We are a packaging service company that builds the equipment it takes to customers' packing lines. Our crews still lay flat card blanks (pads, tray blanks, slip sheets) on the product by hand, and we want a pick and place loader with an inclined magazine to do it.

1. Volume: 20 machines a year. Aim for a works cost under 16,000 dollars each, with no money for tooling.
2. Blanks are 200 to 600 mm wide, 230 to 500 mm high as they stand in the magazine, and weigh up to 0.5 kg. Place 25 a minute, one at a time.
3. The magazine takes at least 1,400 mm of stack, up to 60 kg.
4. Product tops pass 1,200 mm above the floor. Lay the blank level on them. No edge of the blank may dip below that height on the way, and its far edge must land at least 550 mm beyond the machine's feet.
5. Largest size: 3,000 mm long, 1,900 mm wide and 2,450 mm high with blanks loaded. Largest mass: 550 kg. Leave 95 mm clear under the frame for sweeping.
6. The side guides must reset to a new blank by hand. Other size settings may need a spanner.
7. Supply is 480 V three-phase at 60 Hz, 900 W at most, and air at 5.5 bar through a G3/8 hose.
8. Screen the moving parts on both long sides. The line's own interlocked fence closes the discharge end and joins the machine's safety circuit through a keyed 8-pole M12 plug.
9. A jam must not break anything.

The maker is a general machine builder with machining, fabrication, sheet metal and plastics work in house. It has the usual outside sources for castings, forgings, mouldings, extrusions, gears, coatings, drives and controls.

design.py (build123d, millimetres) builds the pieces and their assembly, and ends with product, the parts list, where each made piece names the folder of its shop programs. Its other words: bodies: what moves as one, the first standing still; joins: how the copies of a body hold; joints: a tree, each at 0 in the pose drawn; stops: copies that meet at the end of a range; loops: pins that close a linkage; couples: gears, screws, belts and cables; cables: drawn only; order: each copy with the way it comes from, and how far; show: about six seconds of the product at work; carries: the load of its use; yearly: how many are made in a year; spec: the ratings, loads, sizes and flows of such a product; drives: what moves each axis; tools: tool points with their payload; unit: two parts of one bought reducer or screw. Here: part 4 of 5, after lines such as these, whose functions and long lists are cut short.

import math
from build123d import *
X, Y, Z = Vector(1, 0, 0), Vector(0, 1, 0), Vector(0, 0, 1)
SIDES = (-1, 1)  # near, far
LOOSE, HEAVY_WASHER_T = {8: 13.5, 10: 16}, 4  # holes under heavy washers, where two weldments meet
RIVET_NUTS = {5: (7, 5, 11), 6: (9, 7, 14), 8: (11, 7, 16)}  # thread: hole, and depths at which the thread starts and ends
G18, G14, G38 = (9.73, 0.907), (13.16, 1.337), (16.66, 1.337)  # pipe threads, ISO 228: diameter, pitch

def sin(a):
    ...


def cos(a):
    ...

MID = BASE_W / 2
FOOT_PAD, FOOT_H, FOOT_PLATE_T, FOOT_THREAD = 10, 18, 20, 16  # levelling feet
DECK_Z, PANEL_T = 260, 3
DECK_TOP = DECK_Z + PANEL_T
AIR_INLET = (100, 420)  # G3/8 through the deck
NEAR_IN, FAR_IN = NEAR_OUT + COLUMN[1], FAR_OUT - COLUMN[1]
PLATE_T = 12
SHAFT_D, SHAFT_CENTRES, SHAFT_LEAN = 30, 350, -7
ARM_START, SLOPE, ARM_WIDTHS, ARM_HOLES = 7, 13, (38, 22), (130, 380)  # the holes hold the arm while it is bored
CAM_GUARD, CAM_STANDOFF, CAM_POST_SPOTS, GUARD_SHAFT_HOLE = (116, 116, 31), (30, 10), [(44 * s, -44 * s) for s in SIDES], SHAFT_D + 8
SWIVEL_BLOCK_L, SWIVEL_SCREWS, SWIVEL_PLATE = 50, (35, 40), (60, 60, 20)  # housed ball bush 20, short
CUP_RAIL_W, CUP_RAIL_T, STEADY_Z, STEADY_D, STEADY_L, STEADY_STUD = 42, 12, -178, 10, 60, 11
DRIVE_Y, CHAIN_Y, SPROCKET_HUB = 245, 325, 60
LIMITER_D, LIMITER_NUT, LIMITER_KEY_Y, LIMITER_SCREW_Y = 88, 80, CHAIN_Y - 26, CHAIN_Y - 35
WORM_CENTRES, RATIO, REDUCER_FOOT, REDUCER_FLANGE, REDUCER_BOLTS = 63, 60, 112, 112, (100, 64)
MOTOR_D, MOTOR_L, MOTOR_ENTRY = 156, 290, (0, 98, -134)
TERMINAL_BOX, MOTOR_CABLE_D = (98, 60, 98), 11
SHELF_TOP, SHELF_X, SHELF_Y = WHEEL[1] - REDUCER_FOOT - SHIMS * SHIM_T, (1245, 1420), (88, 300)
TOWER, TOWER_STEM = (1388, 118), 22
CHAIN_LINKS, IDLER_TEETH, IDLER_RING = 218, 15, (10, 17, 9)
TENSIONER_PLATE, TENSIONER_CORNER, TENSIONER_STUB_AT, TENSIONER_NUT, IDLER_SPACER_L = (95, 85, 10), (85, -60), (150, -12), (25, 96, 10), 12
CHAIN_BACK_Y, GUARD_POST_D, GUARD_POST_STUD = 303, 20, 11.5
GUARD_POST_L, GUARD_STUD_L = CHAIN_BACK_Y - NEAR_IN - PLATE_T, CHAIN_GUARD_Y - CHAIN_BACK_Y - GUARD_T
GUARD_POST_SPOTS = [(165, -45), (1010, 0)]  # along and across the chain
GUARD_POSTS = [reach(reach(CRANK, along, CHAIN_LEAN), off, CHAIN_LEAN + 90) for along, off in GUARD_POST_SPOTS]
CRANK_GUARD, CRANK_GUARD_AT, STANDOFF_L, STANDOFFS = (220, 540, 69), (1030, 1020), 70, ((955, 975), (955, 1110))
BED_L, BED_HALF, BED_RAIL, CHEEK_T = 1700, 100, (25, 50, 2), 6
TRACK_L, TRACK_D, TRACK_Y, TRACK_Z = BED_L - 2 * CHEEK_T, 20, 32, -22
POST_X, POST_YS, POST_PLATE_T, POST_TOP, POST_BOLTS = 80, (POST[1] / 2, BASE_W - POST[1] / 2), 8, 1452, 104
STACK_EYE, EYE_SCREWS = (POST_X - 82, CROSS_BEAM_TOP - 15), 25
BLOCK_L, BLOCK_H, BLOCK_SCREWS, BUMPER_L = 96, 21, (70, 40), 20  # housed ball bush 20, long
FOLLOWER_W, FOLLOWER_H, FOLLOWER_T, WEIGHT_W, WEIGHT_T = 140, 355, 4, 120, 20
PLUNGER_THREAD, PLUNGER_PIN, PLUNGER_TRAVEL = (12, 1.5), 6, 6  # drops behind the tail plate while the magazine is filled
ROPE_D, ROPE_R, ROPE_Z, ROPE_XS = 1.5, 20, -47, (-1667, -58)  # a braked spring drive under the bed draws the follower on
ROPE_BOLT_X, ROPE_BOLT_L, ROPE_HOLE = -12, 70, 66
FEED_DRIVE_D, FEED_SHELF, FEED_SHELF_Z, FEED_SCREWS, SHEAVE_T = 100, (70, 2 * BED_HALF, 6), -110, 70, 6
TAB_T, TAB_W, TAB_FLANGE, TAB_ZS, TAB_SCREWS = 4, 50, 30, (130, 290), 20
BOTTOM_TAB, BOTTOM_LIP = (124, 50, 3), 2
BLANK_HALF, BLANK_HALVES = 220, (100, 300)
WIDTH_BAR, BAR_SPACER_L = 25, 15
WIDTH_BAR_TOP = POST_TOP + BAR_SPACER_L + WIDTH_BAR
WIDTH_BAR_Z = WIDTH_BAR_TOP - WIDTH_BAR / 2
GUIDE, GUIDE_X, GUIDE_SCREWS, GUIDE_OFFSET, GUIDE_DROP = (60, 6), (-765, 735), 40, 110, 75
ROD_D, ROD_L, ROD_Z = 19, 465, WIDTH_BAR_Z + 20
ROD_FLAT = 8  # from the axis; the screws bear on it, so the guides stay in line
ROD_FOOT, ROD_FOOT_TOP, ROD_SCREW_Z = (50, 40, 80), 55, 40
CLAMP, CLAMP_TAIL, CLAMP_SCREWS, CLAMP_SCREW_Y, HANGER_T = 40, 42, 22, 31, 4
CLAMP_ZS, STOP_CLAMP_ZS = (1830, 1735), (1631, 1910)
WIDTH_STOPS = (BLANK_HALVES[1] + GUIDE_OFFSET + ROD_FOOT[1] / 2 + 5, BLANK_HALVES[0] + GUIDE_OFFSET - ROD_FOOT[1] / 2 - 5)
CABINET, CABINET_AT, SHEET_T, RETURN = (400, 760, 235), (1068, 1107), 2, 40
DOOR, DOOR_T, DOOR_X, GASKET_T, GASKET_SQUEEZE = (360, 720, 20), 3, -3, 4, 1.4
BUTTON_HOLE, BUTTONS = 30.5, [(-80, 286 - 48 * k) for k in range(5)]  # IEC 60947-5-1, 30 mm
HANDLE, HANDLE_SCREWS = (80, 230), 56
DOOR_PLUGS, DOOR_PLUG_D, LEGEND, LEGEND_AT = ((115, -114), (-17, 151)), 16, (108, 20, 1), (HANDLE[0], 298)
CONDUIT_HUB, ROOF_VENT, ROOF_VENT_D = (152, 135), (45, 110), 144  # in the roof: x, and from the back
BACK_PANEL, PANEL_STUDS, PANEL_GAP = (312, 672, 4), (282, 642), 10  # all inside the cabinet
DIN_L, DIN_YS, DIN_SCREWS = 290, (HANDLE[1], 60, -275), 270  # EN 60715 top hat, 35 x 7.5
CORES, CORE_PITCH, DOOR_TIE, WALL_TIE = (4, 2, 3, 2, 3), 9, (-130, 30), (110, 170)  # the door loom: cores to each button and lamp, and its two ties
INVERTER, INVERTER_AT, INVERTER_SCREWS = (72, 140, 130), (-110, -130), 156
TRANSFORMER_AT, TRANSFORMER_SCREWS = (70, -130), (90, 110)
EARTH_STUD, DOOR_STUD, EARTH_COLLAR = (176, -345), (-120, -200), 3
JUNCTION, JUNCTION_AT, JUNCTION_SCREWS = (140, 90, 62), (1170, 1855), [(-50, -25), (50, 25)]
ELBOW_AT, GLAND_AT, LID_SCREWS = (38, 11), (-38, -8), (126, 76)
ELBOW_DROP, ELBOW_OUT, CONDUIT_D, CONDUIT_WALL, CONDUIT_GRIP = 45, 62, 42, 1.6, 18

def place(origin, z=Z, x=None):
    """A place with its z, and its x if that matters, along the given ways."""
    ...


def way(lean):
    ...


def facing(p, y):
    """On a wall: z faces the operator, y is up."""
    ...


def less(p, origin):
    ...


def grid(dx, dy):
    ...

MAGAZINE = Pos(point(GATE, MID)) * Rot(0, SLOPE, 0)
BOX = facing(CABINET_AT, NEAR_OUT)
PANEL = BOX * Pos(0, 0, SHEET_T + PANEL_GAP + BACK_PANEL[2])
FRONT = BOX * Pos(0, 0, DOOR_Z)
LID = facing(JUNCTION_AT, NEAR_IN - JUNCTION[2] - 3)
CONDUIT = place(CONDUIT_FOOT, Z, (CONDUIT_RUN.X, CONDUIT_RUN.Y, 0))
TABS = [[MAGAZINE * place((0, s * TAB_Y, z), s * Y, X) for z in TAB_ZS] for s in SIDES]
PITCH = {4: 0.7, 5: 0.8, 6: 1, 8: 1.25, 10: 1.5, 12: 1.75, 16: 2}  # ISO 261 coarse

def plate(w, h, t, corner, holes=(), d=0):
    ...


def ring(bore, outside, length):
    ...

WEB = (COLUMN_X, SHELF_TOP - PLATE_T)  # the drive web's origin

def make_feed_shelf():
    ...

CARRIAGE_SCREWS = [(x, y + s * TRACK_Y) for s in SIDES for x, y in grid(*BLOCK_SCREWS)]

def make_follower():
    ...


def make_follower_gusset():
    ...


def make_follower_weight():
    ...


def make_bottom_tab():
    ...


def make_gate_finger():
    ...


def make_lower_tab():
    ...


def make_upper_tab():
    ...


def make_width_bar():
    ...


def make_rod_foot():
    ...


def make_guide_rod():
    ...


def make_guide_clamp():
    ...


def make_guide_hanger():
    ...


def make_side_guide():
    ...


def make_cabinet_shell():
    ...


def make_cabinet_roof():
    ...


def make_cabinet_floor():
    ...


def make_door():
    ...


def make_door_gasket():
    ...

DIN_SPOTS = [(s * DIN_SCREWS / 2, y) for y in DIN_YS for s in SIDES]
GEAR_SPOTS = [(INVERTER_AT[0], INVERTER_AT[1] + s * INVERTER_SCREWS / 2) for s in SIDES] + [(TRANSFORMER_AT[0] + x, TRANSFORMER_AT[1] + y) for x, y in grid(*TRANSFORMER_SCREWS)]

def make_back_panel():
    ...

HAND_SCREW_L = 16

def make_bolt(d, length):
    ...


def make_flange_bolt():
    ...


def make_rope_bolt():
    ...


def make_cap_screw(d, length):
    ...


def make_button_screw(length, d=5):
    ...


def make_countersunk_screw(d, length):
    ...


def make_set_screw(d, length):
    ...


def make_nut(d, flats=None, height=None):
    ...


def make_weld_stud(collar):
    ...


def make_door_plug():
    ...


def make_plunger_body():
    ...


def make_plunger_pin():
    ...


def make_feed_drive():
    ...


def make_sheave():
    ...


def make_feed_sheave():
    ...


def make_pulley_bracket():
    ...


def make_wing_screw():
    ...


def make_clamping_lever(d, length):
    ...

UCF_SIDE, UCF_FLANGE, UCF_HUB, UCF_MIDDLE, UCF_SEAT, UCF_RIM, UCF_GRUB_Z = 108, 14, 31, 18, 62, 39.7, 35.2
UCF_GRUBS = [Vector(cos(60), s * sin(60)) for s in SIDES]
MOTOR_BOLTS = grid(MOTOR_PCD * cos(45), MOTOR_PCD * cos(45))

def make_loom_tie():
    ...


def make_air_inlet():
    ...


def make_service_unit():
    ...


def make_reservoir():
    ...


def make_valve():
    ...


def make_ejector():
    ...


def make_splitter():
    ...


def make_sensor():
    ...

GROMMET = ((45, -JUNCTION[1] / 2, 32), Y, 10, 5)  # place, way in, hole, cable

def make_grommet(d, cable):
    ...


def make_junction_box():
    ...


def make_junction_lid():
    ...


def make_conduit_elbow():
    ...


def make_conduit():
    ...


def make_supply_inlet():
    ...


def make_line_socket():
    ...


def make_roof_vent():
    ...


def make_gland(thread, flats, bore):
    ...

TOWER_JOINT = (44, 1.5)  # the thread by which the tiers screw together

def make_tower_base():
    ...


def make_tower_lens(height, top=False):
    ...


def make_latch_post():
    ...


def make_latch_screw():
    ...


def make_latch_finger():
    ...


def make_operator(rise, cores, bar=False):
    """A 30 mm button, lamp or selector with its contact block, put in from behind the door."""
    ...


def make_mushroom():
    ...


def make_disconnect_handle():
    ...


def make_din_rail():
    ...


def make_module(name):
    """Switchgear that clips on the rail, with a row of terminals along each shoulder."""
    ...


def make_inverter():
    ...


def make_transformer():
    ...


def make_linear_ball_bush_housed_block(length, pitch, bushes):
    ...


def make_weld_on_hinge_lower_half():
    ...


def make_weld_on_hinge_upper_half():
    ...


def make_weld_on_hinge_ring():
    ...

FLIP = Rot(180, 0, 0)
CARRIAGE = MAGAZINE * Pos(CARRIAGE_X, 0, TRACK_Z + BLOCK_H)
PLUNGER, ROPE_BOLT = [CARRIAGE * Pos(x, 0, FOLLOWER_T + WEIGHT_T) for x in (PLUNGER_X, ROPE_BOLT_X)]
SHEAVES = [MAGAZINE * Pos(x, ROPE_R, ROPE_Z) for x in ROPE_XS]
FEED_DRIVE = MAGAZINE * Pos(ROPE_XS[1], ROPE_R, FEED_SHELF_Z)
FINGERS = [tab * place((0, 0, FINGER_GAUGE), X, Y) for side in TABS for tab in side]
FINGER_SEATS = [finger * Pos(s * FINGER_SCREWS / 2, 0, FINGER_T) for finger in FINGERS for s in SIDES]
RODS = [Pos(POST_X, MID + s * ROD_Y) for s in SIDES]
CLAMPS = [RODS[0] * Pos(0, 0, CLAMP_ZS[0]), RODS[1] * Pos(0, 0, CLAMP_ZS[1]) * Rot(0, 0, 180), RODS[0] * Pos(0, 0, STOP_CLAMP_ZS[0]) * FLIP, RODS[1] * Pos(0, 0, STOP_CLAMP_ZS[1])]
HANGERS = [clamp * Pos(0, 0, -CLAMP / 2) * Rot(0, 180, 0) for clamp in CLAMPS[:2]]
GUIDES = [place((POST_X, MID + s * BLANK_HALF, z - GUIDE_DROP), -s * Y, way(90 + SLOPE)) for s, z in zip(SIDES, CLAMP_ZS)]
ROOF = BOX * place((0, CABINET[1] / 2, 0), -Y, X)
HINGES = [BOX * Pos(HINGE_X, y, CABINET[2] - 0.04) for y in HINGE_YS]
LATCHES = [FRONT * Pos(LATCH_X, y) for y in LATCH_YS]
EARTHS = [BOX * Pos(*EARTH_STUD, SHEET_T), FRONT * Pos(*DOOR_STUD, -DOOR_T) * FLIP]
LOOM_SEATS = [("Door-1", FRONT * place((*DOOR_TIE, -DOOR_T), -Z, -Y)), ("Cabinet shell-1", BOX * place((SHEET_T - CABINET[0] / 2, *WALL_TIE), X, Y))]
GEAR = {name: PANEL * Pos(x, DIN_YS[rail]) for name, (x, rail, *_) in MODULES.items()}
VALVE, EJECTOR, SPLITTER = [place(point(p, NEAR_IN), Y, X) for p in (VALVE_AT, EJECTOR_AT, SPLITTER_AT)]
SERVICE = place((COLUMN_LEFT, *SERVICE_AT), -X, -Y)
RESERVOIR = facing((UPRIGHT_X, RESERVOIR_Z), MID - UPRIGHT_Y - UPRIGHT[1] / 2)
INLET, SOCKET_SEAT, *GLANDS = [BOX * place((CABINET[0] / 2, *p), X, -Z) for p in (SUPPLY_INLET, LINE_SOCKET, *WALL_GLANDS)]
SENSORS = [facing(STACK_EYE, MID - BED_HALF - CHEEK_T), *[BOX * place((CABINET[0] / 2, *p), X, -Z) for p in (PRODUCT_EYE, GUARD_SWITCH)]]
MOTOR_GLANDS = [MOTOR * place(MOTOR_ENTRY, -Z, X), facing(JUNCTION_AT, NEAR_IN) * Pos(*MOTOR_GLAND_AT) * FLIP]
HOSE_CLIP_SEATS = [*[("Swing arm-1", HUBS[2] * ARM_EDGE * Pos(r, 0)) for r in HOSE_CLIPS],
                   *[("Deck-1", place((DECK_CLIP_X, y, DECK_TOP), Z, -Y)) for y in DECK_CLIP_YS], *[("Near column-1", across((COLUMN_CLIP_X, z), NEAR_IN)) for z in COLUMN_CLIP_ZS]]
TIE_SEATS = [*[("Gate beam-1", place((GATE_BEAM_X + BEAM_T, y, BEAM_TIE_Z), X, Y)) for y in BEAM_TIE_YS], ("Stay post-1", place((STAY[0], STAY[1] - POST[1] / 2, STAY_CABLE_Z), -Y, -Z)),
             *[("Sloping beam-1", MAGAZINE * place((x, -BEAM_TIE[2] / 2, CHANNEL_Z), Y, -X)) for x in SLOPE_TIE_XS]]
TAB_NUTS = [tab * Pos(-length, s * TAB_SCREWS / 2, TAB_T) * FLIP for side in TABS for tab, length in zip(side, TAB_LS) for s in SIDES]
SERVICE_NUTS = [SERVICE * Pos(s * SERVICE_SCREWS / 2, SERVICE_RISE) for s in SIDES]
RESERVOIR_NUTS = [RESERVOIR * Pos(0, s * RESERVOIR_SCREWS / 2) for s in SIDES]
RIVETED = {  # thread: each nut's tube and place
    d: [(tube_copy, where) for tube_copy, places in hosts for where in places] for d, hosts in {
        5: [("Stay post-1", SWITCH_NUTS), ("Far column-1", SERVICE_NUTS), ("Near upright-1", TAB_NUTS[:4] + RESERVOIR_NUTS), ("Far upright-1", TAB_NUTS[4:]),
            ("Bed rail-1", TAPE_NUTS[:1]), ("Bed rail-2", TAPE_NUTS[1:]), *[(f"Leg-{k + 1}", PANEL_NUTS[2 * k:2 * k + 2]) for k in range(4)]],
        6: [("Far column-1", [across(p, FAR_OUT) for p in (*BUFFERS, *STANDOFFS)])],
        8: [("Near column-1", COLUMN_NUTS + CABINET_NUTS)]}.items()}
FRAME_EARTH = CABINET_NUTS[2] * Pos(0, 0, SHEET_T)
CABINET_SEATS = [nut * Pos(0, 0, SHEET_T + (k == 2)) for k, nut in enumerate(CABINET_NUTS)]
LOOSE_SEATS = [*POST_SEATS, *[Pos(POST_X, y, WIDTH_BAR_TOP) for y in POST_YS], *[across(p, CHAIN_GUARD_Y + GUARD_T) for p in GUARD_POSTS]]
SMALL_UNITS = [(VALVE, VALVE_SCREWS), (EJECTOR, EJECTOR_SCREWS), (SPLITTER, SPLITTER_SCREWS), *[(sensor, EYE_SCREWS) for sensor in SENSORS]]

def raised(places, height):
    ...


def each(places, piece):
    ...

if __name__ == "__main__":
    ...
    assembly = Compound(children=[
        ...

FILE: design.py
        *each([MAGAZINE * place((x, s * TRACK_Y, TRACK_Z), z) for x, z in ((-BED_L, -X), (BOTTOM_TAB[2], X)) for s in SIDES], make_bolt(8, 20)),  # Track bolt
        *each([MAGAZINE * place((x, s * TRACK_Y, TRACK_Z), z) for x, z in ((CHEEK_T - BED_L, X), (-CHEEK_T, -X)) for s in SIDES], ring(TRACK_D - 0.6, 38, BUMPER_L)),  # Track bumper
        *each([CARRIAGE * place((0, s * TRACK_Y, 0), -Z, Y) for s in SIDES], make_linear_ball_bush_housed_block(BLOCK_L, BLOCK_SCREWS[0], 2)),  # Ball bush
        CARRIAGE * make_follower(),  # Follower-1
        *each([CARRIAGE * facing((0, 0), y) for y in (FOLLOWER_T - FOLLOWER_W / 2, FOLLOWER_W / 2)], make_follower_gusset()),  # Follower gusset
        PLUNGER * make_plunger_body(),  # Park plunger-1
        PLUNGER * make_plunger_pin(),  # Park pin-1
        FEED_DRIVE * Pos(0, -ROPE_R, -FEED_SHELF[2]) * make_feed_shelf(),  # Feed shelf-1
        FEED_DRIVE * make_feed_drive(),  # Feed drive-1

        SHEAVES[1] * make_feed_sheave(),  # Feed sheave-1
        *each([FEED_DRIVE * Pos(0, s * FEED_SCREWS / 2, -FEED_SHELF[2]) * FLIP for s in SIDES], make_flange_bolt()),  # Feed drive screw
        MAGAZINE * Pos(CHEEK_T - BED_L, 0, TRACK_Z) * make_pulley_bracket(),  # Return bracket-1
        SHEAVES[0] * make_sheave(),  # Return sheave-1
        MAGAZINE * place((-BED_L, 0, TRACK_Z), -X) * make_bolt(8, 16),  # Return screw-1
        ROPE_BOLT * make_rope_bolt(),  # Rope bolt-1
        *each([ROPE_BOLT * place((4 * s, 0, -ROPE_HOLE), s * X) for s in SIDES], ring(ROPE_D, 4, 5)),  # Rope stop
        CARRIAGE * Pos(0, 0, FOLLOWER_T) * make_follower_weight(),  # Follower weight-1
        *each([CARRIAGE * Pos(*p, FOLLOWER_T + WEIGHT_T) for p in CARRIAGE_SCREWS], make_cap_screw(6, 35)),  # Carriage screw
        MAGAZINE * place((0, 0, TRACK_Z), X, Y) * make_bottom_tab(),  # Bottom tab-1
        *each([side[0] for side in TABS], make_lower_tab()),  # Lower tab
        *each([side[1] for side in TABS], make_upper_tab()),  # Upper tab
        *each(raised(TAB_NUTS, TAB_T), make_countersunk_screw(5, 16)),  # Tab screw
        *each(FINGERS, make_gate_finger()),  # Gate finger
        *each(FINGER_SEATS, ring(4.3, 9, 0.8)),  # Finger washer
        *each(raised(FINGER_SEATS, 0.8), make_button_screw(8, 4)),  # Finger screw

        Pos(POST_X, MID, WIDTH_BAR_Z) * make_width_bar(),  # Width bar-1
        *each(raised(LOOSE_SEATS[4:6], HEAVY_WASHER_T), make_bolt(8, 55)),  # Width bar bolt
        *each([Pos(POST_X, y, POST_TOP) for y in POST_YS], ring(8.4, 24, BAR_SPACER_L)),  # Bar spacer
        *each([Pos(POST_X, MID + s * y, WIDTH_BAR_TOP) for y in WIDTH_STOPS for s in SIDES], make_cap_screw(6, 12)),  # Stop screw
        *each([axis * Pos(0, 0, WIDTH_BAR_Z) for axis in RODS], make_rod_foot()),  # Rod foot
        *each([axis * place((-WIDTH_BAR / 2 - HAND_SCREW_L, 0, WIDTH_BAR_Z), -X, (0, 3, 1)) for axis in RODS], make_clamping_lever(8, HAND_SCREW_L)),  # Clamping lever
        *each([axis * Pos(0, 0, ROD_Z) for axis in RODS], make_guide_rod()),  # Guide rod
        *each([axis * place((-ROD_FLAT - 16, 0, WIDTH_BAR_Z + ROD_SCREW_Z), -X) for axis in RODS], make_set_screw(8, 16)),  # Rod screw
        *each([axis * Pos(0, 0, ROD_Z + ROD_L) for axis in RODS], ring(8.4, 24, 2)),  # Rod washer
        *each([axis * Pos(0, 0, ROD_Z + ROD_L + 2) for axis in RODS], make_bolt(8, 16)),  # Rod bolt
        *each(CLAMPS, make_guide_clamp()),  # Guide clamp
        *each([Pos(clamp.position) * place((-ROD_FLAT - HAND_SCREW_L, 0, 0), -X, Z) for clamp in CLAMPS], make_wing_screw()),  # Wing screw
        *each(HANGERS, make_guide_hanger()),  # Guide hanger
        *each([hanger * Pos(s * CLAMP_SCREWS / 2, CLAMP_SCREW_Y, HANGER_T) for hanger in HANGERS for s in SIDES], make_cap_screw(6, 16)),  # Hanger screw
        *each(GUIDES, make_side_guide()),  # Side guide
        *each([guide * Pos(s * GUIDE_SCREWS / 2, 0) for guide in GUIDES for s in SIDES], make_countersunk_screw(6, 16)),  # Guide screw
        *each([guide * Pos(s * GUIDE_SCREWS / 2, 0, -GUIDE[1] - HANGER_T) * FLIP for guide in GUIDES for s in SIDES], make_nut(6)),  # Guide nut

        BOX * make_cabinet_shell(),  # Cabinet shell-1
        ROOF * make_cabinet_roof(),  # Cabinet roof-1
        BOX * place((0, -CABINET[1] / 2, 0), Y, -X) * make_cabinet_floor(),  # Cabinet floor-1
        FRAME_EARTH * ring(8.4, 16, 1),  # Frame earth lug-1
        *each(CABINET_SEATS, ring(8.4, 15, 0.8)),  # Cabinet washer
        *each(raised(CABINET_SEATS, 0.8), make_bolt(8, 20)),  # Cabinet bolt
        BOX * Pos(DOOR_X, 0, CABINET[2]) * make_door_gasket(),  # Door gasket-1
        FRONT * Pos(DOOR_X, 0) * FLIP * make_door(),  # Door-1
        *each(HINGES, make_weld_on_hinge_lower_half()),  # Hinge pin
        *each(HINGES, make_weld_on_hinge_ring()),  # Hinge ring
        *each(HINGES, make_weld_on_hinge_upper_half()),  # Hinge socket
        *each(LATCHES, make_latch_post()),  # Latch post
        *each(LATCHES, make_latch_finger()),  # Latch finger
        *each(LATCHES, make_latch_screw()),  # Latch screw
        FRONT * Pos(*BUTTONS[0]) * make_operator(24, CORES[0]),  # Emergency stop-1
        FRONT * Pos(*BUTTONS[0]) * make_mushroom(),  # Stop mushroom-1
        FRONT * Pos(*BUTTONS[1]) * make_operator(15, CORES[1]),  # Reset button-1
        FRONT * Pos(*BUTTONS[2]) * make_operator(15, CORES[2]),  # Start button-1
        FRONT * Pos(*BUTTONS[3]) * make_operator(20, CORES[3]),  # Fault lamp-1
        FRONT * Pos(*BUTTONS[4]) * make_operator(13, CORES[4], bar=True),  # Mode selector-1
        *each([FRONT * Pos(*p) for p in BUTTONS], ring(30, 38, 9)),  # Button ring
        FRONT * Pos(*HANDLE) * make_disconnect_handle(),  # Disconnect handle-1
        *each([FRONT * Pos(HANDLE[0], HANDLE[1] + s * HANDLE_SCREWS / 2, -DOOR_T) * FLIP for s in SIDES], make_button_screw(10)),  # Handle screw
        FRONT * Pos(*LEGEND_AT) * plate(*LEGEND, 9),  # Legend plate-1
        *each([FRONT * Pos(*p) for p in DOOR_PLUGS], make_door_plug()),  # Door bung
        *each([seat for _, seat in LOOM_SEATS], make_loom_tie()),  # Loom tie
        *each([BOX * Pos(*p, SHEET_T) for p in grid(*PANEL_STUDS)], make_weld_stud(PANEL_GAP)),  # Panel stud
        *each([PANEL * Pos(*p) for p in grid(*PANEL_STUDS)], make_nut(6)),  # Panel nut
        *each(EARTHS, make_weld_stud(EARTH_COLLAR)),  # Earth stud
        *each([earth * Pos(0, 0, EARTH_COLLAR) for earth in EARTHS], ring(6.4, 14, 1)),  # Earth lug
        *each([earth * Pos(0, 0, EARTH_COLLAR + 1) for earth in EARTHS], ring(6.4, 11, 0.7)),  # Earth washer
        *each([earth * Pos(0, 0, EARTH_COLLAR + 1.7) for earth in EARTHS], make_nut(6)),  # Earth nut
        PANEL * Pos(0, 0, -BACK_PANEL[2]) * make_back_panel(),  # Back panel-1
        *each([PANEL * Pos(0, y) for y in DIN_YS], make_din_rail()),  # DIN rail
        *each([PANEL * Pos(*p, z) for spots, z in ((DIN_SPOTS, 1), (GEAR_SPOTS, 3)) for p in spots], make_cap_screw(4, 8)),  # Panel screw
        GEAR["disconnect"] * make_module("disconnect"),  # Disconnect switch-1
        GEAR["fuses"] * make_module("fuses"),  # Fuse holder-1
        *each([GEAR["contactor 1"], GEAR["contactor 2"]], make_module("contactor 1")),  # Contactor
        GEAR["breaker"] * make_module("breaker"),  # Control breaker-1
        GEAR["safety"] * make_module("safety"),  # Safety relay-1
        GEAR["controller"] * make_module("controller"),  # Controller-1
        GEAR["brake relay"] * make_module("brake relay"),  # Brake relay-1
        GEAR["supply"] * make_module("supply"),  # Power supply-1
        GEAR["terminals"] * make_module("terminals"),  # Terminal strip-1
        PANEL * Pos(*INVERTER_AT) * make_inverter(),  # Inverter-1
        PANEL * Pos(*TRANSFORMER_AT) * make_transformer(),  # Transformer-1
        ROOF * Pos(*CONDUIT_HUB) * FLIP * make_gland(40, 54, CONDUIT_D),  # Conduit hub-1
        ROOF * Pos(*CONDUIT_HUB, SHEET_T) * make_nut(40, 46, 5),  # Conduit nut-1
        ROOF * Pos(*ROOF_VENT) * FLIP * make_roof_vent(),  # Roof vent-1
        ROOF * Pos(*ROOF_VENT, SHEET_T) * make_nut(40, 46, 5),  # Vent nut-1
        INLET * make_supply_inlet(),  # Supply inlet-1
        INLET * Pos(0, 0, -SHEET_T) * FLIP * make_nut(25, 32, 5),  # Supply nut-1
        SOCKET_SEAT * make_line_socket(),  # Line socket-1
        *each(GLANDS, make_gland(16, 20, 5.2)),  # Sensor gland
        *each([seat * Pos(0, 0, -SHEET_T) * FLIP for seat in (*GLANDS, SOCKET_SEAT)], make_nut(16, 20, 4)),  # Wall nut
        *each([sensor * Pos(0, s * EYE_SCREWS / 2, -SHEET_T) * FLIP for sensor in SENSORS[1:] for s in SIDES], make_nut(4)),  # Unit nut

        facing(JUNCTION_AT, NEAR_IN) * make_junction_box(),  # Junction box-1
        *each([facing(JUNCTION_AT, NEAR_IN - 3) * Pos(*p) for p in JUNCTION_SCREWS], make_button_screw(10)),  # Junction screw
        LID * make_junction_lid(),  # Junction lid-1
        *each([LID * Pos(*p) for p in grid(*LID_SCREWS)], make_cap_screw(4, 12)),  # Lid screw
        LID * Pos(*ELBOW_AT) * make_conduit_elbow(),  # Conduit elbow-1
        CONDUIT * make_conduit(),  # Conduit-1
        LID * Pos(*GLAND_AT) * make_gland(25, 30, 18.4),  # Cable gland-1
        LID * Pos(*ELBOW_AT, -3) * FLIP * make_nut(40, 46, 5),  # Conduit nut-2
        LID * Pos(*GLAND_AT, -3) * FLIP * make_nut(25, 32, 5),  # Gland nut-1
        *each(MOTOR_GLANDS, make_gland(20, 24, MOTOR_CABLE_D + 0.2)),  # Motor gland
        MOTOR_GLANDS[1] * Pos(0, 0, -3) * FLIP * make_nut(20, 24, 5),  # Motor gland nut-1
        facing(JUNCTION_AT, NEAR_IN) * place(*GROMMET[:2]) * make_grommet(*GROMMET[2:]),  # Tower grommet-1
        Pos(*TOWER, SHELF_TOP) * make_tower_base(),  # Signal tower-1
        Pos(*TOWER, WEB[1]) * FLIP * make_nut(16, 24, 8),  # Tower nut-1
        Pos(*TOWER, SHELF_TOP + 70) * make_tower_lens(40),  # Red lens-1
        Pos(*TOWER, SHELF_TOP + 110) * make_tower_lens(68, top=True),  # White lens-1
        SPLITTER * make_splitter(),  # Sensor splitter-1
        *each(SENSORS[:2], make_sensor()),  # Photo sensor
        SENSORS[2] * make_sensor(),  # Guard switch-1
        VALVE * make_valve(),  # Solenoid valve-1
        EJECTOR * make_ejector(),  # Vacuum ejector-1
        *each([unit * Pos(0, s * pitch / 2, 22) for unit, pitch in SMALL_UNITS for s in SIDES], make_cap_screw(4, 30)),  # Unit screw
        SERVICE * make_service_unit(),  # Air service unit-1
        *each(raised(SERVICE_NUTS, 3), make_button_screw(16)),  # Service screw
        RESERVOIR * make_reservoir(),  # Air reservoir-1
        *each(raised(RESERVOIR_NUTS, 3), make_button_screw(16)),  # Reservoir screw
        Pos(*AIR_INLET, DECK_TOP) * make_air_inlet(),  # Air inlet-1
        Pos(*AIR_INLET, DECK_Z) * FLIP * make_nut(G38[0], 24, 6),  # Inlet nut-1
    ])


# The product

STEEL, SHEET, ALU, STAINLESS, TURNING = "mild steel S235", "steel DC01", "aluminium 6061-T6", "stainless steel 304", "free-cutting steel 11SMnPb30"
WHITE, GREY, DARK, BROWN, ZINC = "#f4f0e6 paint", "#7f7a6a paint", "#4c4a40 paint", "#55412f paint", "zinc steel"


def made(material, finish, *names, **more):
    return {name: {"folder": name.lower().replace(" ", "_"), "material": material, "finish": finish, **more} for name in names}


def standard(what, *names, **more):
    return {name: {"bought": what, **more} for name in names}


def unit(what, material, finish, grams, *threads, **more):
    return {"bought": what, "material": material, "finish": finish, "grams": grams, **({"threads": list(threads)} if threads else {}), **more}


def thread(male, d, pitch, start, end, **more):
    start, end = [list(p) if isinstance(p, tuple) else [0, 0, p] for p in (start, end)]
    return {"male": male, "d": d, "pitch": pitch, "from": start, "to": end, **more}


UCF = "four-bolt flange ball bearing, 206 size, 30 mm bore, set-screw locking"
GEARBOX = "worm reducer, 63 mm centres, 60:1, 165 N m, input IEC 80 B14"
LIP_SEAL = "rotary shaft seal 30 x 47 x 7, type A, nbr"
BRAKE_MOTOR = "IEC brake motor 80 B14, 0.55 kW, 1750 rpm, 480 V 1.3 A, spring brake 5 N m 24 V"
ROD_END_R, ROD_END_L = "female rod end M12, right-hand, bore 12, 19 kN", "female rod end M12, left-hand, bore 12, 19 kN"
IDLER_UNIT, CUP = "chain idler sprocket 08B-1, 15 teeth, on a sealed ball bearing, bore 10", "bellows suction cup 50 mm, 1.5 folds, silicone, G1/4 male, 66 N"
HINGE, LATCH = "weld-on bullet hinge 12 x 60, 30 kg a pair", "enclosure door clamp: weld-on post, turning finger and slotted screw"
E_STOP, SIGNAL = "emergency stop button 30 mm, 42 mm head, 2 NC", "LED signal tower 24 V 3 W, red and white"
JUNCTION_BOX = "die-cast junction box 140 x 90 x 65 with terminal strip and screwed lid"
PIANO_HINGE, INDEX_PLUNGER = "stainless piano hinge 50 x 1.2, cut to 720", "spring index plunger M12 x 1.5, pin 6"
ROPE_DRIVE = "sliding-door spring drive 80 N with radial damper 0.2 m/s, endless rope, 1.6 m travel"
RETURN_PULLEY = "return pulley 40 for 1.5 mm wire rope, on a bracket tapped M8"

pieces = {
    **made(STEEL, WHITE, "Leg", "Foot plate", "Top rail", "Rail cap", "Side rail", "End rail", "Bearer", "Side panel", "Deck", "Near column", "Far column", "Column cap", "Bearing plate", "Post pad", "Tensioner stub"),
    **made(STEEL, WHITE, "Tensioner plate", threads=[thread(False, 8, 1.25, (*GUARD_POST_SPOTS[0], 0), (*GUARD_POST_SPOTS[0], TENSIONER_PLATE[2]))]),
    **made(STEEL, GREY, "Drive web", threads=[thread(False, 8, 1.25, (*less(GUARD_POSTS[1], WEB), 0), (*less(GUARD_POSTS[1], WEB), PLATE_T))]),
    **made(STEEL, GREY, "Gate beam", "Near upright", "Far upright", "Roller bracket", "Drive shelf", "Shelf gusset", "Crank", "Rock lever", "Swing arm", "Follower", "Follower gusset", "Follower weight", "Far rail"),
    **made(STEEL, DARK, "Rear beam", "Stay post", "Cross beam", "Saddle", "Sloping beam", "Beam tie", "Tail cheek", "Nose cheek", "Nose plate", "Beam rib", "Feed shelf"),
    **made(STEEL, BROWN, "Tie bar", "Stay tie", "Post", "Post foot", "Post cap", "Bed rail", "Bed end"),
    **made(STEEL, ZINC, "Switch plate", "Timing cam", "Cup bar", "Near journal", "Far journal", "Tensioner nut", "Guide hanger"),
    **made(ALU, "aluminium", "Cup rail", threads=[thread(False, 6, 1, (STEADY_Z, 0, 0), (STEADY_Z, 0, CUP_RAIL_T))]),
    **made(STEEL, "dark steel", "Width bar"),
    **made("steel C45", "dark steel", "Crankshaft", "Rock shaft"),
    **made("steel C45", "blackened steel", "Tilt arm"),
    **made("hardened shaft steel", "bright steel", "Track bar", "Tilt rod"),
    **made(TURNING, ZINC, "Link rod", "Roller post"),
    **made(TURNING, ZINC, "Guard post", threads=[thread(True, 8, 1.25, -GUARD_POST_STUD, -2.5), thread(False, 8, 1.25, GUARD_POST_L, GUARD_POST_L - 16)]),
    **made(TURNING, ZINC, "Guard stud", threads=[thread(True, 8, 1.25, -GUARD_POST_STUD, -2.5)]),
    **made(TURNING, ZINC, "Steady pin", threads=[thread(True, 6, 1, -STEADY_STUD, -2)]),
    **made(ALU, "aluminium", "Bar clamp", "Manifold", "Cup stem", "Rod foot", "Guide clamp", "Side guide", "Swivel plate"),
    **made("stainless spring steel 301", "stainless steel", "Gate finger"),
    **made(STAINLESS, "stainless steel", "Guide rod", "Reducer shim", "Bottom tab", "Lower tab", "Upper tab"),
    **made(SHEET, WHITE, "Cabinet shell", "Cabinet roof", "Cabinet floor", "Door", "Crank guard", "Crank guard back"),
    **made(SHEET, DARK, "Chain guard", "Chain guard back", "Slot cover", "Cam guard"),
    **made(SHEET, DARK, "Limiter guard", folder="cam_guard"),
    **made(STEEL, ZINC, "Back panel"),
    **made("PC", "clear", "Guard window", "Far pane"),
    **made("foam", "grey rubber", "Door gasket"),

    **standard("ISO4017 M6x12", "Tilt screw", "Crank guard screw", "Cam guard screw"), **standard("ISO4017 M6x20", "Motor bolt"),
    **standard("ISO4017 M8x16", "Column screw", "Chain guard screw", "Return screw", "Rod bolt"), **standard("ISO4017 M8x20", "Cabinet bolt", "Knob screw", "Track bolt", "Tie bolt"),
    **standard("ISO4017 M8x25", "Post bolt"), **standard("ISO4017 M8x30", "Reducer bolt"), **standard("ISO4017 M8x55", "Width bar bolt"),
    **standard("ISO4017 M10x25", "Bearing bolt", "Nose bolt"), **standard("ISO4017 M10x50", "Tensioner screw"), **standard("ISO4017 M10x65", "Upright bolt"),
    **standard("ISO4017 M12x30", "Roller post bolt"), **standard("ISO4017 M12x50", "Pin bolt"),
    **standard("ISO4762 M4x8", "Panel screw"), **standard("ISO4762 M4x12", "Lid screw"), **standard("ISO4762 M4x30", "Unit screw"), **standard("ISO4762 M6x12", "Stop screw"),
    **standard("ISO4762 M6x16", "Hanger screw"), **standard("ISO4762 M6x25", "Tilt rod screw"), **standard("ISO4762 M6x30", "Swivel screw"), **standard("ISO4762 M6x35", "Carriage screw"),
    **standard("ISO4762 M6x55", "Rail screw", "Manifold screw"), **standard("ISO10642 M5x16", "Tab screw"), **standard("ISO10642 M6x16", "Guide screw"),
    **standard("ISO7380 M4x8", "Blanking screw", "Fixed leaf screw", "Finger screw", finish=ZINC), **standard("ISO7380 M4x12", "Moving leaf screw"), **standard("ISO7380 M5x8", "Slot cover screw"),
    **standard("ISO7380 M5x10", "Handle screw", "Junction screw"), **standard("ISO7380 M5x12", "Window screw"),
    **standard("ISO7380 M5x16", "Switch plate screw", "Service screw", "Reservoir screw", "Tape screw"), **standard("ISO7380 M5x16", "Side panel screw", finish=ZINC),
    **standard("ISO4026 M6x6", "Bearing grub screw"), **standard("ISO4026 M6x12", "Cam screw"), **standard("ISO4026 M8x12", "Hub screw"),
    **standard("ISO4026 M8x16", "Rod screw"), **standard("ISO4032 M4", "Leaf nut", "Unit nut"), **standard("ISO7089 M4", "Leaf washer", "Finger washer"),
    **standard("CLINCH M5", "Clinch nut"), **standard("FOOT 12x6", "Window stop"),
    **standard("ISO4032 M6", "Guide nut", "Standoff nut", "Panel nut", "Earth nut"), **standard("ISO4032 M10", "Upright nut"), **standard("ISO4035 M12", "Lock nut right"),
    **standard("ISO4035 M16x1.5", "Stem nut"), **standard("ISO7089 M10", "Upright washer"),
    **standard("ISO4035 M16", "Foot nut", "Tower nut"), **standard("ISO7089 M5", "Window washer", "Tape washer"), **standard("ISO7089 M8", "Track shim"),

    "Levelling foot": unit("levelling foot M16 x 60, steel base 46, 1000 kg", "steel", "blackened steel", 180, thread(True, 16, 2, FOOT_PAD, FOOT_PAD + 60)),
    "Upright sleeve": unit("steel spacer sleeve 10.5 x 18 x 37", ZINC, ZINC, 49),
    "Slide tape": unit("self-adhesive UHMW-PE slide tape 16 x 1, cut to length and punched", "HDPE", "#3a3129 plastic", 25),
    "Park plunger": unit(INDEX_PLUNGER, "steel", "blackened steel", 16, thread(True, *PLUNGER_THREAD, 0, -WEIGHT_T)),
    "Park pin": unit(INDEX_PLUNGER, "hardened steel", "black plastic", 16),
    "Feed drive": unit(ROPE_DRIVE, "aluminium", "aluminium", 1400, *[thread(False, 6, 1, (0, s * FEED_SCREWS / 2, 0), (0, s * FEED_SCREWS / 2, 12)) for s in SIDES]),
    "Feed drive screw": unit("hex flange bolt M6 x 16, class 8.8, zinc plated, DIN 6921", ZINC, ZINC, 8.2, thread(True, 6, 1, -2, -16)),
    "Feed sheave": unit(ROPE_DRIVE, "aluminium", "aluminium", 22),
    "Return bracket": unit(RETURN_PULLEY, ZINC, ZINC, 65, thread(False, 8, 1.25, (0, 0, 0), (12, 0, 0))),
    "Return sheave": unit(RETURN_PULLEY, "PA6", "black plastic", 10),
    "Rope bolt": unit("hexagon screw M8 x 70 with split-pin hole, DIN 962 form S, 8.8", ZINC, ZINC, 32, thread(True, 8, 1.25, 0, -ROPE_BOLT_L)),
    "Rope stop": unit("crimp stop for 1.5 mm wire rope", "copper", "copper", 0.5),
    "Rating plate": unit("self-adhesive aluminium rating plate 96 x 96", "aluminium", "aluminium", 25),
    "Legend plate": unit("self-adhesive aluminium legend plate 108 x 20", "aluminium", "#8a4a2a paint", 6),
    "Door bung": unit("blind rubber bung for a 16 mm hole", "rubber", "#e6dfc8 rubber", 2.5),
    "Roof vent": unit("enclosure roof vent with hood, M40", "PA6", "#8a8678 plastic", 180, thread(True, 40, 1.5, 0, -10)),
    "Vent nut": unit("lock nut M40 x 1.5", "brass", "nickel", 24, thread(False, 40, 1.5, 0, 5)),
    "Pin washer": unit("wedge lock washer pair M12", "hardened steel", ZINC, 3),
    "Reducer washer": unit("wedge lock washer pair M8, wide", "hardened steel", ZINC, 2.2),
    "Carrier washer": unit("wedge lock washer pair M6", "hardened steel", ZINC, 0.8),
    **{f"Rivet nut M{d}": unit(f"countersunk blind rivet nut M{d}, knurled, steel", ZINC, ZINC, d - 3, thread(False, d, PITCH[d], -neck, -length)) for d, (_, neck, length) in RIVET_NUTS.items()},
    "Large washer": unit("heavy washer DIN 6340 M8, hardened", ZINC, ZINC, 11),
    "Nose washer": unit("heavy washer DIN 6340 M10, hardened", ZINC, ZINC, 17),
    "Cabinet washer": unit("toothed lock washer M8, DIN 6798 A", "spring steel", ZINC, 0.7),
    "Frame earth lug": unit("ring terminal M8, 2.5 mm2", "copper", "tin", 1.3),
    "Guard magnet": unit("coded latching magnet 20 x 12 for the guard switch, tapped M5", "brass", "red plastic", 30, thread(False, 5, 0.8, 0, 8)),
    "Fixed leaf": unit(PIANO_HINGE, STAINLESS, "stainless steel", 240),
    "Moving leaf": unit(PIANO_HINGE, STAINLESS, "stainless steel", 195),
    "Tube plug": unit("ribbed tube plug 60 x 60", "LDPE", "black plastic", 22),
    "Bearing housing": unit(UCF, "cast iron", "grey paint", 790),
    "Bearing outer ring": unit(UCF, "bearing steel 100Cr6 with rubber seals", "bright steel", 170),
    "Bearing inner ring": unit(UCF, "bearing steel 100Cr6", "bright steel", 140, *[thread(False, 6, 1, *[tuple(grub * d / 2 + Z * UCF_GRUB_Z) for d in (UCF_RIM, SHAFT_D)]) for grub in UCF_GRUBS]),
    "Key": unit("parallel key DIN6885 A 8 x 7 x 28, steel C45", "steel C45", "bright steel", 11.5),
    "Tilt key": unit("parallel key DIN6885 A 6 x 6 x 28, steel C45", "steel C45", "bright steel", 7.5),
    "Rod end right": unit(ROD_END_R, ZINC, ZINC, 81, thread(False, 12, 1.75, -50, -28)),
    "Rod end left": unit(ROD_END_L, ZINC, ZINC, 81, thread(False, 12, 1.75, -50, -28, hand="left")),
    "Rod end ball right": unit(ROD_END_R, "bearing steel", "chrome", 26),
    "Rod end ball left": unit(ROD_END_L, "bearing steel", "chrome", 26),
    "Lock nut left": unit("thin nut M12, left-hand", ZINC, ZINC, 8, thread(False, 12, 1.75, 0, 6, hand="left")),
    "Pin spacer": unit("steel spacer sleeve 12.2 x 18 x 12", ZINC, ZINC, 13),
    "Buffer": unit("rubber buffer 20 x 25, stud M6", "rubber", "black rubber", 14, thread(True, 6, 1, 0, -18)),
    "Proximity switch": unit("inductive proximity switch M12, 24 V, 4 mm", "brass", "nickel", 28, thread(True, 12, 1, -45, 0)),
    "Switch nut": unit("panel nut M12 x 1", "brass", "nickel", 4.5, thread(False, 12, 1, 0, 4)),
    "Bush": unit("flanged sintered bush 20 x 26 x 20, flange 32 x 3", "sintered bronze", "bronze", 34),
    "Tilt washer": unit("large washer 6.4 x 25 x 2", ZINC, ZINC, 7),
    "Swivel bush": unit("housed linear ball bush 20, block 54 x 50 x 41, 882 N", "aluminium", "aluminium", 300, *[thread(False, 6, 1, (*p, 0), (*p, 12)) for p in grid(*SWIVEL_SCREWS[::-1])]),
    "Cup fitting": unit(CUP, "brass", "nickel", 23.3, thread(True, *G14, 0, 9.5)),
    "Suction cup": unit(CUP, "silicone rubber", "translucent white", 11.67, flexible=True),
    "Hose fitting": unit("push-in fitting G1/8, 8 mm tube", "brass", "nickel", 14, thread(True, *G18, 0, -6)),
    "Reducer case": unit(GEARBOX, "aluminium", "#8a8678 paint", 4300, *[thread(False, 8, 1.25, (x, -REDUCER_FOOT, z), (x, 16 - REDUCER_FOOT, z)) for x, z in grid(*REDUCER_BOLTS)]),
    "Output shaft": unit(GEARBOX, "steel C45", "steel", 850),
    "Worm wheel": unit(GEARBOX, "bronze", "bronze", 1300),
    "Worm": unit(GEARBOX, "case-hardened steel", "bright steel", 700),
    "Wheel bearing": unit(GEARBOX, "bearing steel 100Cr6", "bright steel", 170),
    "Worm bearing": unit(GEARBOX, "bearing steel 100Cr6", "bright steel", 125),
    "Output seal": unit(LIP_SEAL, "rubber", "black rubber", 15.8),
    "Input seal": unit(LIP_SEAL, "rubber", "black rubber", 15.8),
    "Motor housing": unit(BRAKE_MOTOR, "aluminium", "#3c3a34 paint", 2900, *[thread(False, 6, 1, (*p, 0), (*p, -12)) for p in MOTOR_BOLTS], thread(False, 20, 1.5, MOTOR_ENTRY, tuple(Vector(MOTOR_ENTRY) + Z * 15))),
    "Motor stator": unit(BRAKE_MOTOR, "electrical steel and copper", "copper", 4600),
    "Motor rotor": unit(BRAKE_MOTOR, "steel", "steel", 2700),
    "Motor bearing": unit(BRAKE_MOTOR, "bearing steel 100Cr6", "bright steel", 105),
    "Brake magnet": unit(BRAKE_MOTOR, "steel", ZINC, 1500),
    "Brake disc": unit(BRAKE_MOTOR, "aluminium with linings", "dark grey", 110),
    "Motor fan": unit(BRAKE_MOTOR, "PP", "black plastic", 40),
    "Motor cowl": unit(BRAKE_MOTOR, "mild steel", "#3c3a34 paint", 600),
    "Sprocket": unit("sprocket 08B-1, 30 teeth, bore 30, keyway 8", "steel C45", "blackened steel", 900, thread(False, 8, 1.25, (30, 0, -14), (18.3, 0, -14))),
    "Torque limiter": unit("friction torque limiter, set to 60 N m, with sprocket 08B-1, 30 teeth, bore 30, keyway 8", "steel C45", "blackened steel", 2100, thread(False, 8, 1.25, *[(r, 0, LIMITER_SCREW_Y - CHAIN_Y) for r in (30, 18.3)])),
    "Chain": unit(f"roller chain 08B-1, simplex, {CHAIN_LINKS} pitches", "steel", "grey steel", 1940),
    "Chain tensioner": unit(IDLER_UNIT, "steel C45", "blackened steel", 140),
    "Tensioner ring": unit(IDLER_UNIT, "bearing steel 100Cr6", "bright steel", 10),
    "Tensioner spacer": unit("steel spacer sleeve 10.5 x 18 x 12", ZINC, ZINC, 16),
    "Tensioner washer": unit("heavy washer DIN 6340 M10, hardened", ZINC, ZINC, 17),
    "Cam standoff": unit("hexagon standoff M6 x 30, male and female", ZINC, ZINC, 19, thread(True, 6, 1, 0, -CAM_STANDOFF[1]), thread(False, 6, 1, CAM_STANDOFF[0], CAM_STANDOFF[0] - 14)),
    "Standoff": unit("hexagon standoff M6 x 70, male and female", ZINC, ZINC, 46, thread(True, 6, 1, 0, -16), thread(False, 6, 1, STANDOFF_L, STANDOFF_L - 14)),
    "Window knob": unit("ball knob 40 mm, M8, black", "bakelite", "black plastic", 45, thread(False, 8, 1.25, 0, 16)),
    "Track bumper": unit("push-on rubber bumper for a 20 mm shaft, 38 x 20", "rubber", "black rubber", 19),
    "Ball bush": unit("housed linear ball bush 20, long, block 54 x 96 x 41, 1400 N", "aluminium", "aluminium", 570, *[thread(False, 6, 1, (*p, 0), (*p, 12)) for p in grid(*BLOCK_SCREWS[::-1])]),
    "Clamping lever": unit("clamping lever M8 x 16, 63 long", "zinc", "#c0381e paint", 75, thread(True, 8, 1.25, 0, -HAND_SCREW_L)),
    "Upright lever": unit("clamping lever M10 x 63, 63 long", "zinc", "#c0381e paint", 110, thread(True, 10, 1.5, 0, -63)),
    "Wing screw": unit("wing screw DIN 316 M8 x 16", ZINC, ZINC, 24, thread(True, 8, 1.25, 0, -HAND_SCREW_L)),
    "Bar spacer": unit("steel spacer sleeve 8.4 x 24 x 15", ZINC, ZINC, 46),
    "Rod washer": unit("large washer ISO 7093 M8", ZINC, ZINC, 6),
    "Hinge pin": unit(HINGE, STEEL, WHITE, 31.8),
    "Hinge ring": unit(HINGE, "brass", "brass", 0.63),
    "Hinge socket": unit(HINGE, STEEL, WHITE, 18.6),
    "Latch post": unit(LATCH, STEEL, WHITE, 24, thread(False, 6, 1, 0, -14)),
    "Latch screw": unit(LATCH, STEEL, ZINC, 5, thread(True, 6, 1, 3, -10)),
    "Latch finger": unit(LATCH, STEEL, WHITE, 13),
    "Emergency stop": unit(E_STOP, "PA6", "black plastic", 70, thread(True, 30, 1.5, -2, 9)),
    "Stop mushroom": unit(E_STOP, "PA6", "red plastic", 18),
    "Reset button": unit("push button 30 mm, black, 1 NO", "PA6", "black plastic", 60, thread(True, 30, 1.5, -2, 9)),
    "Start button": unit("push button 30 mm, green, lit 24 V, 1 NO", "PA6", "#2f6b38 plastic", 65, thread(True, 30, 1.5, -2, 9)),
    "Fault lamp": unit("LED pilot lamp 30 mm, red, 24 V 0.5 W", "PC", "#5a2620 plastic", 55, thread(True, 30, 1.5, -2, 9)),
    "Mode selector": unit("selector switch 30 mm, jog, off and run, 2 NO", "PA6", "black plastic", 70, thread(True, 30, 1.5, -2, 9)),
    "Button ring": unit("front ring nut M30 x 1.5", "zinc", "chrome", 25, thread(False, 30, 1.5, 0, 9)),
    "Disconnect handle": unit("padlockable door handle for a 6 mm disconnect shaft", "PA6-GF30", "#9a9a86 plastic", 230, *[thread(False, 5, 0.8, (0, s * HANDLE_SCREWS / 2, 0), (0, s * HANDLE_SCREWS / 2, 10)) for s in SIDES]),
    "Panel stud": unit("collar weld stud M6 x 12, collar 16 x 10", STEEL, "copper", 18, thread(True, 6, 1, PANEL_GAP, PANEL_GAP + 12)),
    "Earth stud": unit("earthing weld stud M6 x 12, collar 16 x 3", STEEL, "copper", 7, thread(True, 6, 1, EARTH_COLLAR, EARTH_COLLAR + 12)),
    "Earth lug": unit("ring terminal M6, 2.5 mm2", "copper", "tin", 1),
    "Earth washer": unit("toothed lock washer M6, DIN 6798 A", "spring steel", ZINC, 0.3),
    "DIN rail": unit("top hat rail 35 x 7.5, 290 long", ZINC, ZINC, 105),
    "Disconnect switch": unit("disconnect switch 3-pole 600 V 25 A with shaft, rail clip", "PA6 V0", "dark grey plastic", 300),
    "Fuse holder": unit("fuse holder 3-pole 600 V with 6 A fuses, rail clip", "PA6 V0", "light grey plastic", 200),
    "Contactor": unit("contactor 3-pole 600 V 9 A, coil 24 V, rail clip", "PA6 V0", "dark grey plastic", 400),
    "Control breaker": unit("circuit breaker 2-pole 480 V 1 A, rail clip", "PA6 V0", "light grey plastic", 240),
    "Safety relay": unit("safety relay 24 V, three two-channel inputs, three safe outputs, manual reset, rail clip", "PA6 V0", "yellow plastic", 260),
    "Controller": unit("programmable controller 24 V, 16 inputs, 8 outputs, rail clip", "PC-ABS V0", "grey plastic", 480),
    "Brake relay": unit("relay 24 V 6 A with free-wheel diode, rail clip", "PA6 V0", "blue plastic", 70),
    "Power supply": unit("power supply 120 V to 24 V 5 A, rail clip", "aluminium", "aluminium", 520),
    "Terminal strip": unit("terminal strip 21-way 600 V 4 mm2 with earth terminals, rail clip", "PA6 V0", "beige plastic", 380),
    "Inverter": unit("frequency inverter 480 V 0.75 kW 2.3 A", "PC-ABS V0", "dark grey plastic", 1200),
    "Transformer": unit("control transformer 480 V to 120 V, 250 VA", "electrical steel and copper", "dark grey paint", 4400),
    "Conduit hub": unit("push-in conduit gland M40, straight", "PA6", "black plastic", 45, thread(True, 40, 1.5, 0, -10)),
    "Conduit nut": unit("lock nut M40 x 1.5", "brass", "nickel", 24, thread(False, 40, 1.5, 0, 5)),
    "Cable gland": unit("cable gland M25, 13 to 18 mm", "PA6", "grey plastic", 16, thread(True, 25, 1.5, 0, -10)),
    "Supply inlet": unit("mains power inlet plug, panel mounted M25, 3P+E, 600 V 16 A, keyed", "zinc", "grey paint", 55, thread(True, 25, 1.5, 0, -12)),
    "Conduit": unit("flexible nylon conduit 42 mm, cut to length", "PA6", "black plastic", 85, flexible=True),
    "Hose clip": unit("fir-tree clip for 8 mm tube, 6.6 mm hole", "PA6", "black plastic", 1, flexible=True),
    "Cable tie": unit("fir-tree cable tie, 6.6 mm hole", "PA6", "black plastic", 1.2, flexible=True),
    "Loom tie": unit("cable tie on a self-adhesive base 28 x 28", "ABS", "black plastic", 2.5),
    "Supply nut": unit("lock nut M25 x 1.5", "brass", "nickel", 16, thread(False, 25, 1.5, 0, 5)),
    "Gland nut": unit("lock nut M25 x 1.5", "brass", "nickel", 16, thread(False, 25, 1.5, 0, 5)),
    "Motor gland": unit("cable gland M20, 7 to 13 mm", "PA6", "grey plastic", 10, thread(True, 20, 1.5, 0, -10)),
    "Motor gland nut": unit("lock nut M20 x 1.5", "brass", "nickel", 8, thread(False, 20, 1.5, 0, 5)),
    "Sensor gland": unit("cable gland M16, 4 to 8 mm", "PA6", "grey plastic", 7, thread(True, 16, 1.5, 0, -10)),
    "Line socket": unit("panel socket M12, 8 poles, keyed, 24 V, mounting thread M16", "brass", "nickel", 30, thread(True, 16, 1.5, 0, -12)),
    "Wall nut": unit("lock nut M16 x 1.5", "brass", "nickel", 5, thread(False, 16, 1.5, 0, 4)),
    "Tower grommet": unit("cable grommet for a 10 mm hole, bore 5", "rubber", "black rubber", 0.7),
    "Junction box": unit(JUNCTION_BOX, "aluminium", "#8a8678 paint", 400, *[thread(False, 4, 0.7, (*p, JUNCTION[2]), (*p, JUNCTION[2] - 12)) for p in grid(*LID_SCREWS)]),
    "Junction lid": unit(JUNCTION_BOX, "aluminium", "#8a8678 paint", 90, thread(False, 40, 1.5, (*ELBOW_AT, 0), (*ELBOW_AT, -3)), thread(False, 25, 1.5, (*GLAND_AT, 0), (*GLAND_AT, -3))),
    "Conduit elbow": unit("push-in conduit gland M40, elbow", "PA6", "white plastic", 150, thread(True, 40, 1.5, 0, -10)),
    "Signal tower": unit(SIGNAL, "PC", "white plastic", 120, thread(True, 16, 2, 0, -TOWER_STEM), thread(True, *TOWER_JOINT, 70, 78)),
    "Red lens": unit(SIGNAL, "PC", "#6e2418 plastic", 45, thread(False, *TOWER_JOINT, 0, 9), thread(True, *TOWER_JOINT, 40, 48)),
    "White lens": unit(SIGNAL, "PC", "white plastic", 60, thread(False, *TOWER_JOINT, 0, 9)),
    "Sensor splitter": unit("sensor distribution box 24 V, 7 keyed M12 sockets", "PBT", "black plastic", 210),
    "Photo sensor": unit("diffuse photoelectric sensor 24 V", "PBT", "white plastic", 40),

    "Guard switch": unit("magnetic safety switch 24 V, 2 NC, door stop with 18 N latching", "PBT", "red plastic", 40),
    "Solenoid valve": unit("solenoid valve 3/2, G1/4, 24 V 3 W, with push-in fittings", "aluminium", "aluminium", 200),
    "Vacuum ejector": unit("venturi vacuum ejector, 1.4 mm nozzle, with filter, silencer and vacuum switch 24 V", "aluminium", "black anodised", 230),
    "Air service unit": unit("air service unit G3/8: lockout valve, filter-regulator and gauge, 10 bar", "aluminium", "black paint", 850),
    "Air reservoir": unit("stainless air reservoir 0.5 L, 10 bar, with feet", "stainless steel", "polished stainless steel", 950),
    "Air inlet": unit("bulkhead hose fitting G3/8", "brass", "brass", 90, thread(True, *G38, 0, -20)),
    "Inlet nut": unit("bulkhead nut G3/8", "brass", "brass", 14, thread(False, *G38, 0, 6)),
}


def n(name, *numbers):
    """Copies by their numbers; one number gives all up to it."""
    return [f"{name}-{k}" for k in (numbers if len(numbers) > 1 else range(1, numbers[0] + 1))]


def one(*names, k=1):
    return [f"{name}-{k}" for name in names]


def guide_bodies(k, side):
    return {f"{side} rod": one("Rod foot", "Clamping lever", "Guide rod", "Rod screw", "Rod washer", "Rod bolt", k=k) + one("Guide clamp", "Wing screw", k=k + 2),
            f"{side} guide": one("Guide clamp", "Wing screw", "Guide hanger", "Side guide", k=k) + [c for name in ("Hanger screw", "Guide screw", "Guide nut") for c in n(name, 2 * k - 1, 2 * k)]}


bodies = {
    "frame": ["Leg-1"],
    "rotor": one("Motor rotor", "Brake disc", "Motor fan", "Worm"),
    "output": [*one("Output shaft", "Worm wheel"), "Sprocket-1", "Key-6", "Hub screw-6"],
    "idler": ["Chain tensioner-1"],
    "crank": [*one("Crankshaft", "Torque limiter", "Crank", "Timing cam", "Cam screw", "Pin spacer", "Pin washer", "Pin bolt", "Rod end ball right"), *n("Key", 2), *n("Hub screw", 2), *n("Bearing inner ring", 2), *n("Bearing grub screw", 4)],
    "link": one("Link rod", "Rod end right", "Rod end left", "Lock nut right", "Lock nut left"),
    "arms": [*one("Rock shaft", "Rock lever", "Rod end ball left"), "Pin spacer-2", "Pin washer-2", "Pin bolt-2", *n("Swing arm", 2), *n("Bush", 2), *n("Hose clip", 2), *n("Key", 3, 4, 5), *n("Hub screw", 3, 4, 5), *n("Bearing inner ring", 3, 4), *n("Bearing grub screw", 5, 6, 7, 8)],
    "carrier": [*one("Cup bar", "Near journal", "Far journal", "Tilt arm", "Tilt rod", "Tilt key", "Tilt washer", "Tilt screw", "Manifold"), *n("Tilt rod screw", 2), *n("Cup rail", 2), *n("Bar clamp", 3), *n("Rail screw", 4), *n("Manifold screw", 2),
                *n("Cup stem", 4), *n("Stem nut", 4), *n("Cup fitting", 4), *n("Suction cup", 4), *n("Hose fitting", 9), *n("Steady pin", 2), *n("Carrier washer", 7)],
    "swivel": [*one("Swivel bush", "Swivel plate"), "Bush-3", *n("Swivel screw", 4)],
    "follower": [*one("Follower", "Park plunger", "Follower weight", "Rope bolt"), *n("Rope stop", 2), *n("Follower gusset", 2), *n("Ball bush", 2), *n("Carriage screw", 8)],
    "park pin": ["Park pin-1"],
    "window": [*one("Guard window", "Moving leaf", "Window knob", "Knob screw", "Guard magnet", "Window washer", "Window screw"), *n("Moving leaf screw", 6), *n("Leaf washer", 6), *n("Leaf nut", 6)],
    **guide_bodies(1, "near"), **guide_bodies(2, "far"),
    "door": [*one("Door", "Emergency stop", "Stop mushroom", "Reset button", "Start button", "Fault lamp", "Mode selector", "Disconnect handle", "Legend plate", "Loom tie"), *n("Door bung", 2), *n("Button ring", 5), *n("Handle screw", 2), *n("Hinge socket", 2), *one("Earth stud", "Earth lug", "Earth washer", "Earth nut", k=2)],
    "lower latch": ["Latch finger-1"],
    "upper latch": ["Latch finger-2"],
}


def weld(first, *others):
    return [[other, first, "weld"] for other in others]


def side_joins(k, column):
    """MIG fillet and stitch welds, and the fits, of the near or far side."""
    legs = n("Leg", 2 * k - 1, 2 * k)
    return [*weld(f"Side rail-{k}", *legs, "Bearer-1", "Deck-1"), *weld(f"Top rail-{k}", *legs, *n("Rail cap", 2 * k - 1, 2 * k), f"Post pad-{k}", "Tie bar-2", column),
            *weld(f"End rail-{k}", *n("Leg", k, k + 2), "Deck-1"), *weld(legs[0], "Tie bar-1"),
            *weld(column, "Deck-1", f"Column cap-{k}", f"Bearing plate-{k}", *n("Gate beam", 2), "Rear beam-1"),
            *weld(f"Post-{k}", *one("Post foot", "Post cap", k=k), "Cross beam-1"), *weld(f"Saddle-{k}", "Cross beam-1"),
            *weld(f"Sloping beam-{k}", *one("Saddle", "Tail cheek", "Nose cheek", k=k)), *weld(f"Nose cheek-{k}", "Nose plate-1", "Feed shelf-1"),
            *weld(f"Bed rail-{k}", *one("Tail cheek", "Nose cheek", k=k), *n("Bed end", 2)),
            *weld("Cabinet shell-1", *one("Hinge pin", "Latch post", k=k)), *weld("Door-1", f"Hinge socket-{k}"),
            [f"Bush-{k}", f"Swing arm-{k}", "press"], *[[bumper, f"Track bar-{k}", "press"] for bumper in n("Track bumper", k, k + 2)]]


ON_RAILS = [["Control breaker-1", "Contactor-2", "Contactor-1", "Fuse holder-1", "Disconnect switch-1"], one("Safety relay", "Controller", "Brake relay", "Power supply"), ["Terminal strip-1"]]
joins = [
    *side_joins(1, "Near column-1"), *side_joins(2, "Far column-1"),
    *[[f"Leg-{k}", f"Foot plate-{k}", "weld"] for k in range(1, 5)],
    *weld("Stay post-1", "Deck-1", "Stay tie-1"), *weld("Far column-1", "Roller bracket-1", *n("Far rail", 2)), *weld("Tensioner stub-1", "Bearing plate-1", "Tensioner plate-1"),
    *weld("Drive web-1", "Near column-1", "Drive shelf-1", "Shelf gusset-1"), *weld("Drive shelf-1", "Shelf gusset-1"),
    *weld("Follower-1", *n("Follower gusset", 2)),
    *weld("Cup bar-1", "Near journal-1", "Far journal-1"),  # TIG
    *weld("Cabinet shell-1", "Cabinet roof-1", "Cabinet floor-1"),  # TIG; the seams also fill the bend reliefs, which are drawn open
    *weld("Cabinet shell-1", *n("Panel stud", 4), "Earth stud-1"), *weld("Door-1", "Earth stud-2"),  # stud welds
    *[[f"Rivet nut M{d}-{k}", host, "crimp"] for d, nuts in RIVETED.items() for k, (host, _) in enumerate(nuts, 1)],
    ["Door gasket-1", "Cabinet shell-1", "glue"], ["Tube plug-1", "Stay post-1", "press"],
    *[[seal, "Reducer case-1", "press"] for seal in one("Output seal", "Input seal")],  # they come fitted in the reducer
    *[[f"{name}-{k}", host, "press"] for name, seats in (("Hose clip", HOSE_CLIP_SEATS), ("Cable tie", TIE_SEATS)) for k, (host, _) in enumerate(seats, 1)],
    ["Bush-3", "Swivel plate-1", "press"], *[[nut, "Chain guard-1", "press"] for nut in n("Clinch nut", 2)], *[[bung, "Door-1", "press"] for bung in n("Door bung", 2)],
    ["Rating plate-1", "Near column-1", "glue"], ["Window stop-1", "Near column-1", "glue"], ["Legend plate-1", "Door-1", "glue"], *[[f"Loom tie-{k}", host, "glue"] for k, (host, _) in enumerate(LOOM_SEATS, 1)],
    *[["Conduit-1", fitting, "press"] for fitting in one("Conduit hub", "Conduit elbow")],  # a claw ring in each gland grips the conduit's ribs
    *[[module, f"DIN rail-{k}", "clamp"] for k, row in enumerate(ON_RAILS, 1) for module in row],
]


def hinge(name, on, moves, at, axis=Y, **more):
    return {"name": name, "type": "hinge", "on": on, "moves": moves, "at": list(at), "axis": list(axis), **more}


def slide(name, on, moves, at, axis, travel, **more):
    return {"name": name, "type": "slide", "on": on, "moves": moves, "at": list(at), "axis": list(axis), "range": list(travel), **more}


DOWN, UP = way(90 + SLOPE), way(SLOPE)  # down the magazine, and square off its bed
WIDTH_RANGE = [half - BLANK_HALF for half in BLANK_HALVES]
HEIGHT_RANGES = [(STOP_CLAMP_ZS[0] + CLAMP - CLAMP_ZS[0], ROD_Z + ROD_L - CLAMP / 2 - CLAMP_ZS[0]),
                 (WIDTH_BAR_TOP + (GUIDE[0] + WIDTH_BAR * sin(SLOPE)) / 2 / cos(SLOPE) + GUIDE_DROP - CLAMP_ZS[1], STOP_CLAMP_ZS[1] - CLAMP - CLAMP_ZS[1])]
